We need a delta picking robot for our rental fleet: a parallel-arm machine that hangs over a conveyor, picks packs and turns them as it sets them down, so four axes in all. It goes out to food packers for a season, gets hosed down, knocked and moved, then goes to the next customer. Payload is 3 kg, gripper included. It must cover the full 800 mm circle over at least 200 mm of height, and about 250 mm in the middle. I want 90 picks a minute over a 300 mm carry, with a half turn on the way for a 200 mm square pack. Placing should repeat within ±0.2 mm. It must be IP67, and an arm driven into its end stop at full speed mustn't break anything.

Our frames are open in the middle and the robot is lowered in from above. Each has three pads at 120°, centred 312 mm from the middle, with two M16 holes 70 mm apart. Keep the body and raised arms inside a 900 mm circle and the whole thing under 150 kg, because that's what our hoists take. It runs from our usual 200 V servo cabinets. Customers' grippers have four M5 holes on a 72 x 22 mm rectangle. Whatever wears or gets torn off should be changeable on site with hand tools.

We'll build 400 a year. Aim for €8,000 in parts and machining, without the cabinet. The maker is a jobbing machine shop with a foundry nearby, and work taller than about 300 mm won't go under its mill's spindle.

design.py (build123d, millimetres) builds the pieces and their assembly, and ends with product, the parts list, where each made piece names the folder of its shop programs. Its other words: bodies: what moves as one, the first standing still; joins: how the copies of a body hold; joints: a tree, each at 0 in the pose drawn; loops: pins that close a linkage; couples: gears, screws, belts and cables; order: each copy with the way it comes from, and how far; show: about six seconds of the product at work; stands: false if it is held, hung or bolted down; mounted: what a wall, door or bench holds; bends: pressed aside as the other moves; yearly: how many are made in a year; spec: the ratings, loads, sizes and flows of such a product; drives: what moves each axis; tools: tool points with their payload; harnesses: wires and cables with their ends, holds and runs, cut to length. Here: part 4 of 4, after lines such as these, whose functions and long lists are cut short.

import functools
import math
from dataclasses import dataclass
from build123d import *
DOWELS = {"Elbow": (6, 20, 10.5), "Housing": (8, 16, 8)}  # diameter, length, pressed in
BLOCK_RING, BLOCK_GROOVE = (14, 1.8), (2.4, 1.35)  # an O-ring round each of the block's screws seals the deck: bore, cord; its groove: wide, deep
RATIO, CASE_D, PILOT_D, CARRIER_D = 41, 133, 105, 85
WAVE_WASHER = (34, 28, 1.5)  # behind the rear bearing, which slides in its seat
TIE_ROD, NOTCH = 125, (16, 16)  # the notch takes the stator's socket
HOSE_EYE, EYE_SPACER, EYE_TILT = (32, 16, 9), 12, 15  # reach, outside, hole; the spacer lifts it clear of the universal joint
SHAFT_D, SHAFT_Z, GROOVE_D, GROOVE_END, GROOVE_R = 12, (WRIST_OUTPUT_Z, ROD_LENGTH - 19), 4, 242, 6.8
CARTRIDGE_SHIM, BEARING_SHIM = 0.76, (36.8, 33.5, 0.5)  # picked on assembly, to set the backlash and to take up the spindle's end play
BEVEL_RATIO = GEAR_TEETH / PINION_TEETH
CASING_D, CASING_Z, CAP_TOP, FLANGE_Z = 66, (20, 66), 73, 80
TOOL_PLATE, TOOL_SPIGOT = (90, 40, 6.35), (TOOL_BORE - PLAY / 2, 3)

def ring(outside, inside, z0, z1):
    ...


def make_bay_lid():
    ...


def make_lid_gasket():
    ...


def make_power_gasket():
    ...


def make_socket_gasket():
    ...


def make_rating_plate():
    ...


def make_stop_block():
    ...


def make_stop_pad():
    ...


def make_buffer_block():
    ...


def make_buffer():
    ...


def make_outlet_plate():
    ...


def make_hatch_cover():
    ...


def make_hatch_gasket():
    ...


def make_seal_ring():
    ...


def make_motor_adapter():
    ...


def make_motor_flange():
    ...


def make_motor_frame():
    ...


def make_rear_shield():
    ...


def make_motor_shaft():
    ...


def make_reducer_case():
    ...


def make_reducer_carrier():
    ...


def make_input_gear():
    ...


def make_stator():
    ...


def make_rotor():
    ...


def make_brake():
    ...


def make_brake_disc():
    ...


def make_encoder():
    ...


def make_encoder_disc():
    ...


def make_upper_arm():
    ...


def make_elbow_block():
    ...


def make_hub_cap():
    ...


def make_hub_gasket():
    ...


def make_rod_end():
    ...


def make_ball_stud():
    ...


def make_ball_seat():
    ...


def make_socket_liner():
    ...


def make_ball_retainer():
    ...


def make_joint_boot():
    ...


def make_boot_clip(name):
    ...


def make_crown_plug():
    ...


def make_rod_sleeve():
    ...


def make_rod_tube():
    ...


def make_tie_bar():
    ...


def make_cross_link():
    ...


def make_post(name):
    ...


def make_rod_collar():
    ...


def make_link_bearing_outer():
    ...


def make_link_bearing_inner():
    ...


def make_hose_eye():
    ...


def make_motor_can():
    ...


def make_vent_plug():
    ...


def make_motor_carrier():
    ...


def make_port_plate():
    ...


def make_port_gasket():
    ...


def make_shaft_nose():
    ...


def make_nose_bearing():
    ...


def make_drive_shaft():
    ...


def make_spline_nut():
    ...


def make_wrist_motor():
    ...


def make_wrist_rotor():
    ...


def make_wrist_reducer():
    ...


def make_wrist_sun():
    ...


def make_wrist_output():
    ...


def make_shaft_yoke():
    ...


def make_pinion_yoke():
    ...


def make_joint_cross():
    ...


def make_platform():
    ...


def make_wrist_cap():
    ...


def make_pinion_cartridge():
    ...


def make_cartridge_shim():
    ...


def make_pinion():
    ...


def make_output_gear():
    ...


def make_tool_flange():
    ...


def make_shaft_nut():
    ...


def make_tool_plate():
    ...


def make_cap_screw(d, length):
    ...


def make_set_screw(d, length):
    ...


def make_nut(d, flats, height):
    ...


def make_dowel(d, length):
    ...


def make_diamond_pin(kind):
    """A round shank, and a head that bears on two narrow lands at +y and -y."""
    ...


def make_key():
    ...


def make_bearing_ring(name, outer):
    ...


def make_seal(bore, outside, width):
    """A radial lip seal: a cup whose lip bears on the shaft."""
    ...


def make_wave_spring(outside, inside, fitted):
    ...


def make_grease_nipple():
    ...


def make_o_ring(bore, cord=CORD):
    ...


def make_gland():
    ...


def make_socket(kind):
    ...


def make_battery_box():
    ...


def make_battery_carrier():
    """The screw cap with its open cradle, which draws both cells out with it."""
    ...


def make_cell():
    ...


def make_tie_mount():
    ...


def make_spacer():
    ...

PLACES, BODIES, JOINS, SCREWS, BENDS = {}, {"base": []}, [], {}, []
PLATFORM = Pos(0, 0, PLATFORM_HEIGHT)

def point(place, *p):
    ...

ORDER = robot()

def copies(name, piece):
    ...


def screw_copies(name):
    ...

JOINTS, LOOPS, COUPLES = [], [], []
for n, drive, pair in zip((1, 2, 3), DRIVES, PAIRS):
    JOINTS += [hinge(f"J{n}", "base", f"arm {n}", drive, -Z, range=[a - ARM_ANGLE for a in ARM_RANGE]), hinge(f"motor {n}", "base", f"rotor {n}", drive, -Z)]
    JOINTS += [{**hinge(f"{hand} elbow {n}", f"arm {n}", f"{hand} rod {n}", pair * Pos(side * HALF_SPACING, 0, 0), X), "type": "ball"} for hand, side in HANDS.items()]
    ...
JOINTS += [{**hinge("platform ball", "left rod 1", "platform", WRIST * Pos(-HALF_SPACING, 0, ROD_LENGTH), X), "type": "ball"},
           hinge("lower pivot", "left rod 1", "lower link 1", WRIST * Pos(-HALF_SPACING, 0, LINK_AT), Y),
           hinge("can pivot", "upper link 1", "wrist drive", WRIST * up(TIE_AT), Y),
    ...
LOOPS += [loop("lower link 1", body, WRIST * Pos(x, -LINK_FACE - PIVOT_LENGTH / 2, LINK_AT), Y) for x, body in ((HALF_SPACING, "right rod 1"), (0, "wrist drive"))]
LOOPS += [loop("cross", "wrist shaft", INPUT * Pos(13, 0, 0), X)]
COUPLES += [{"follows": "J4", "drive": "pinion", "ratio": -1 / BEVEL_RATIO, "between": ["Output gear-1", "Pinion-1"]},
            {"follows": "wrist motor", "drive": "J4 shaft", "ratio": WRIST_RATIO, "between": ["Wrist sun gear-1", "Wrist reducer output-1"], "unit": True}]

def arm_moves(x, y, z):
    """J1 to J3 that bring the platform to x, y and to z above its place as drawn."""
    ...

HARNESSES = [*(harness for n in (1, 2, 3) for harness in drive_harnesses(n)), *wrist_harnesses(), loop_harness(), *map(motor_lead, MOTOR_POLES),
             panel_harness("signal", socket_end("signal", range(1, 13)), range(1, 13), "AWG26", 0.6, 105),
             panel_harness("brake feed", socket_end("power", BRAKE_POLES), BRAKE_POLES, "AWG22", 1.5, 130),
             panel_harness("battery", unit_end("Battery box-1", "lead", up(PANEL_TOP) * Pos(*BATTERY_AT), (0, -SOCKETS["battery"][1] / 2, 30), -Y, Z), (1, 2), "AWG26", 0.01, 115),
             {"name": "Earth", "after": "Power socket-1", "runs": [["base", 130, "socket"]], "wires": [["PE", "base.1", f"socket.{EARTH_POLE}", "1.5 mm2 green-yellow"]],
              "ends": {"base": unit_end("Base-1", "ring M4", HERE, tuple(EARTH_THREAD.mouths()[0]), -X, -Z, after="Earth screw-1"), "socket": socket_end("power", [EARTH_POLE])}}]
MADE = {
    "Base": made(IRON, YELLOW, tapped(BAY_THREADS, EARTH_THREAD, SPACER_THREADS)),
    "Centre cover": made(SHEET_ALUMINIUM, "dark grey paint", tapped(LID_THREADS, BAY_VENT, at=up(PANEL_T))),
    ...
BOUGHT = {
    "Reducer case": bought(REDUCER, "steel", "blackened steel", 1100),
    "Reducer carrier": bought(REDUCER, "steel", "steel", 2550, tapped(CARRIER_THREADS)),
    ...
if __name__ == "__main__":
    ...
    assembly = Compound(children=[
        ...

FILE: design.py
        *copies("Outlet plate", make_outlet_plate()),  # Outlet plate
        *copies("Hatch cover", make_hatch_cover()),  # Hatch cover
        *copies("Hatch gasket", make_hatch_gasket()),  # Hatch gasket
        *copies("Seal ring", make_seal_ring()),  # Seal ring
        *copies("Motor adapter", make_motor_adapter()),  # Motor adapter
        *copies("Motor flange", make_motor_flange()),  # Motor flange
        *copies("Motor frame", make_motor_frame()),  # Motor frame
        *copies("Rear shield", make_rear_shield()),  # Rear shield
        *copies("Motor shaft", make_motor_shaft()),  # Motor shaft
        *copies("Upper arm", make_upper_arm()),  # Upper arm
        *copies("Elbow block", make_elbow_block()),  # Elbow block
        *copies("Hub cap", make_hub_cap()),  # Hub cap
        *copies("Rod end", make_rod_end()),  # Rod end
        *copies("Ball stud", make_ball_stud()),  # Ball stud
        *copies("Socket liner", make_socket_liner()),  # Socket liner
        *copies("Ball retainer", make_ball_retainer()),  # Ball retainer
        *copies("Joint boot", make_joint_boot()),  # Joint boot
        *copies("Rod sleeve", make_rod_sleeve()),  # Rod sleeve
        *copies("Rod collar", make_rod_collar()),  # Rod collar
        *copies("Tie bar", make_tie_bar()),  # Tie bar
        *copies("Cross link", make_cross_link()),  # Cross link
        *copies("Hose eye", make_hose_eye()),  # Hose eye
        *copies("Motor can", make_motor_can()),  # Motor can
        *copies("Motor carrier", make_motor_carrier()),  # Motor carrier
        *copies("Rating plate", make_rating_plate()),  # Rating plate
        *copies("Port plate", make_port_plate()),  # Port plate
        *copies("Port gasket", make_port_gasket()),  # Port gasket
        *copies("Shaft nose", make_shaft_nose()),  # Shaft nose
        *copies("Drive shaft", make_drive_shaft()),  # Drive shaft
        *copies("Platform", make_platform()),  # Platform
        *copies("Wrist cap", make_wrist_cap()),  # Wrist cap
        *copies("Pinion cartridge", make_pinion_cartridge()),  # Pinion cartridge
        *copies("Pinion", make_pinion()),  # Pinion
        *copies("Output gear", make_output_gear()),  # Output gear
        *copies("Tool flange", make_tool_flange()),  # Tool flange
        *copies("Tool plate", make_tool_plate()),  # Tool plate
        *copies("Shaft nut", make_shaft_nut()),  # Shaft nut
        *copies("Power gasket", make_power_gasket()),  # Power gasket
        *copies("Socket gasket", make_socket_gasket()),  # Socket gasket
        *copies("Ball seat", make_ball_seat()),  # Ball seat
        *copies("Bay lid", make_bay_lid()),  # Bay lid
        *copies("Lid gasket", make_lid_gasket()),  # Lid gasket
        *copies("Hub gasket", make_hub_gasket()),  # Hub gasket
        *copies("Stop block", make_stop_block()),  # Stop block
        *copies("Buffer block", make_buffer_block()),  # Buffer block
        *copies("Cartridge shim", make_cartridge_shim()),  # Cartridge shim
        *copies("Reducer case", make_reducer_case()),  # Reducer case
        *copies("Reducer carrier", make_reducer_carrier()),  # Reducer carrier
        *copies("Input gear", make_input_gear()),  # Input gear
        *copies("Stator", make_stator()),  # Stator
        *copies("Rotor", make_rotor()),  # Rotor
        *copies("Brake", make_brake()),  # Brake
        *copies("Brake disc", make_brake_disc()),  # Brake disc
        *copies("Encoder", make_encoder()),  # Encoder
        *copies("Encoder disc", make_encoder_disc()),  # Encoder disc
        *copies("Wrist motor", make_wrist_motor()),  # Wrist motor
        *copies("Wrist rotor", make_wrist_rotor()),  # Wrist rotor
        *copies("Wrist reducer", make_wrist_reducer()),  # Wrist reducer
        *copies("Wrist sun gear", make_wrist_sun()),  # Wrist sun gear
        *copies("Wrist reducer output", make_wrist_output()),  # Wrist reducer output
        *copies("Spline nut", make_spline_nut()),  # Spline nut
        *copies("Shaft yoke", make_shaft_yoke()),  # Shaft yoke
        *copies("Pinion yoke", make_pinion_yoke()),  # Pinion yoke
        *copies("Joint cross", make_joint_cross()),  # Joint cross
        *copies("Rod tube", make_rod_tube()),  # Rod tube
        *copies("Link bearing outer ring", make_link_bearing_outer()),  # Link bearing outer ring
        *copies("Link bearing inner ring", make_link_bearing_inner()),  # Link bearing inner ring
        *copies("Front bearing outer ring", make_bearing_ring("6203", True)),  # Front bearing outer ring
        *copies("Front bearing inner ring", make_bearing_ring("6203", False)),  # Front bearing inner ring
        *copies("Rear bearing outer ring", make_bearing_ring("6202", True)),  # Rear bearing outer ring
        *copies("Rear bearing inner ring", make_bearing_ring("6202", False)),  # Rear bearing inner ring
        *copies("Wrist bearing outer ring", make_bearing_ring("6805", True)),  # Wrist bearing outer ring
        *copies("Wrist bearing inner ring", make_bearing_ring("6805", False)),  # Wrist bearing inner ring
        *copies("Bearing shim", ring(*BEARING_SHIM[:2], -BEARING_SHIM[2], 0)),  # Bearing shim
        *copies("Pinion bearing outer ring", make_bearing_ring("6000", True)),  # Pinion bearing outer ring
        *copies("Pinion bearing inner ring", make_bearing_ring("6000", False)),  # Pinion bearing inner ring
        *copies("Yoke bearing outer ring", make_bearing_ring("6900", True)),  # Yoke bearing outer ring
        *copies("Yoke bearing inner ring", make_bearing_ring("6900", False)),  # Yoke bearing inner ring
        *copies("Nose bearing", make_nose_bearing()),  # Nose bearing
        *copies("Output seal", make_seal(CARRIER_D, 100, 9)),  # Output seal
        *copies("Motor seal", make_seal(17, 30, 6)),  # Motor seal
        *copies("Shaft seal", make_seal(SHAFT_D, 19, 4)),  # Shaft seal
        *copies("Pinion seal", make_seal(12, 22, 4)),  # Pinion seal
        *copies("Flange seal", make_seal(28, 35, 4)),  # Flange seal
        *copies("Tail seal", make_seal(20, 28, 4)),  # Tail seal
        *copies("Reducer O-ring", make_o_ring(102.5)),  # Reducer O-ring
        *copies("Motor O-ring", make_o_ring(77.5)),  # Motor O-ring
        *copies("Adapter O-ring", make_o_ring(110)),  # Adapter O-ring
        *copies("Cap O-ring", make_o_ring(50)),  # Cap O-ring
        *copies("Cartridge O-ring", make_o_ring(28)),  # Cartridge O-ring
        *copies("Can O-ring", make_o_ring(62)),  # Can O-ring
        *copies("Block O-ring", make_o_ring(*BLOCK_RING)),  # Block O-ring
        *copies("Carrier O-ring", make_o_ring(26.5)),  # Carrier O-ring
        *copies("Battery O-ring", make_o_ring(21)),  # Battery O-ring
        *copies("Wave washer", make_wave_spring(*WAVE_WASHER)),  # Wave washer
        *copies("Bead clip", make_boot_clip("Bead clip")),  # Bead clip
        *copies("Collar clip", make_boot_clip("Collar clip")),  # Collar clip
        *copies("Crown plug", make_crown_plug()),  # Crown plug
        *copies("Stop pad", make_stop_pad()),  # Stop pad
        *copies("Buffer", make_buffer()),  # Buffer
        *copies("Grease nipple", make_grease_nipple()),  # Grease nipple
        *copies("Vent plug", make_vent_plug()),  # Vent plug
        *copies("Short post", make_post("Short post")),  # Short post
        *copies("Long post", make_post("Long post")),  # Long post
        *copies("Guide pin", make_dowel(6, 30)),  # Guide pin
        *copies("Elbow dowel", make_dowel(*DOWELS["Elbow"][:2])),  # Elbow dowel
        *copies("Elbow diamond pin", make_diamond_pin("Elbow")),  # Elbow diamond pin
        *copies("Housing dowel", make_dowel(*DOWELS["Housing"][:2])),  # Housing dowel
        *copies("Housing diamond pin", make_diamond_pin("Housing")),  # Housing diamond pin
        *copies("Hub dowel", make_dowel(6, 20)),  # Hub dowel
        *copies("Yoke pin", make_dowel(4, 18)),  # Yoke pin
        *copies("Tool dowel", make_dowel(3, 8)),  # Tool dowel
        *copies("Key", make_key()),  # Key
        *copies("Lock nut", make_nut(10, 16, 5)),  # Lock nut
        *copies("Eye spacer", ring(7, 4.2, 0, EYE_SPACER)),  # Eye spacer
        *copies("Grease plug", make_cap_screw(6, 8)),  # Grease plug
        *copies("Earth screw", make_cap_screw(4, 8)),  # Earth screw
        *copies("Cable gland", make_gland()),  # Cable gland
        *copies("Power socket", make_socket("power")),  # Power socket
        *copies("Signal socket", make_socket("signal")),  # Signal socket
        *copies("Battery box", make_battery_box()),  # Battery box
        *copies("Battery carrier", make_battery_carrier()),  # Battery carrier
        *copies("Cell", make_cell()),  # Cell
        *copies("Tie mount", make_tie_mount()),  # Tie mount
        *copies("Board spacer", make_spacer()),  # Board spacer
        *copies("Tie rod", ring(4, 0, -TIE_ROD, 0)),  # Tie rod
        *copies("Tie nut", make_nut(4, 7, 3.2)),  # Tie nut
        *copies("Set screw M3x4", make_set_screw(3, 4)),  # Set screw M3x4
        *copies("Wrist plug", make_set_screw(5, 5)),  # Wrist plug
        *copies("Housing plug", make_set_screw(8, 8)),  # Housing plug
        *screw_copies("Cap screw M5x30"),  # Cap screw M5x30
        *screw_copies("Cap screw M5x40"),  # Cap screw M5x40
        *screw_copies("Cap screw M4x40"),  # Cap screw M4x40
        *screw_copies("Cap screw M3x10"),  # Cap screw M3x10
        *screw_copies("Cap screw M4x25"),  # Cap screw M4x25
        *screw_copies("Cap screw M8x30"),  # Cap screw M8x30
        *screw_copies("Button screw M4x10"),  # Button screw M4x10
        *screw_copies("Cap screw M10x25"),  # Cap screw M10x25
        *screw_copies("Cap screw M3x8"),  # Cap screw M3x8
        *screw_copies("Cap screw M3x6"),  # Cap screw M3x6
        *screw_copies("Button screw M5x12"),  # Button screw M5x12
        *screw_copies("Button screw M3x12"),  # Button screw M3x12
        *screw_copies("Cap screw M4x12"),  # Cap screw M4x12
        *screw_copies("Cap screw M3x12"),  # Cap screw M3x12
        *screw_copies("Cap screw M4x16"),  # Cap screw M4x16
        *screw_copies("Button screw M4x12"),  # Button screw M4x12
        *screw_copies("Button screw M4x20"),  # Button screw M4x20
        *screw_copies("Button screw M3x10"),  # Button screw M3x10
        *screw_copies("Button screw M4x8"),  # Button screw M4x8
        *screw_copies("Cap screw M6x20"),  # Cap screw M6x20
    ])

product = {
    "name": "Four-axis delta picking robot",
    "yearly": 400,
    "pieces": {**{name: {"folder": name.lower().replace(" ", "_"), **piece} for name, piece in MADE.items()}, **BOUGHT},
    "bodies": BODIES,
    "joins": JOINS,
    "joints": JOINTS,
    "loops": LOOPS,
    "couples": COUPLES,
    "bends": BENDS,
    # Main axes: 3.2 N m rated, 7.6 at the current limit, 4100 rpm at most, through 41:1 at 80%.
    # Wrist: 0.48 N m rated, 1.43 peak, 4700 rpm at most, through 4:1 at 90% to the shaft.
    # The controller's axis is J4, with 9.5 N m peak and 3500 degrees a second behind the bevel gears; its drive is listed at the shaft
    "drives": [*({"joint": f"J{n}", "by": [f"Stator-{n}", f"Rotor-{n}"], "rated": 100, "peak": 250, "speed": 600, "brake": True} for n in (1, 2, 3)),
               {"joint": "J4 shaft", "by": ["Wrist motor-1", "Wrist rotor-1"], "rated": 1.7, "peak": 5, "speed": 7000}],
    "tools": [{"on": "Tool plate-1", "at": point(PLATFORM, 0, 0, FLANGE_Z + TOOL_PLATE[2]), "payload_kg": 3}],
    "harnesses": HARNESSES,
    "order": ORDER,
    "stands": False,  # it runs only when bolted to its frame by the three lugs
    "mounted": ["Base-1"],
    "show": [{"move": {**arm_moves(*place), "J4 shaft": -BEVEL_RATIO * turn}, "seconds": seconds} for place, turn, seconds in (
        ((-220, 0, 30), 0, 0.6), ((-220, 0, 130), 0, 0.4), ((-220, 0, 30), 0, 0.4), ((220, 0, 30), 180, 0.8), ((220, 0, 130), 180, 0.4), ((220, 0, 30), 180, 0.4),
        ((0, 240, 80), -220, 0.8), ((0, 240, 230), -220, 0.6), ((0, -200, 0), 90, 0.9), ((0, -200, 110), 90, 0.4), ((0, 0, 0), 0, 0.6))],
    "spec": {"grams": 129000, "volts": 200, "ip": 67},
}
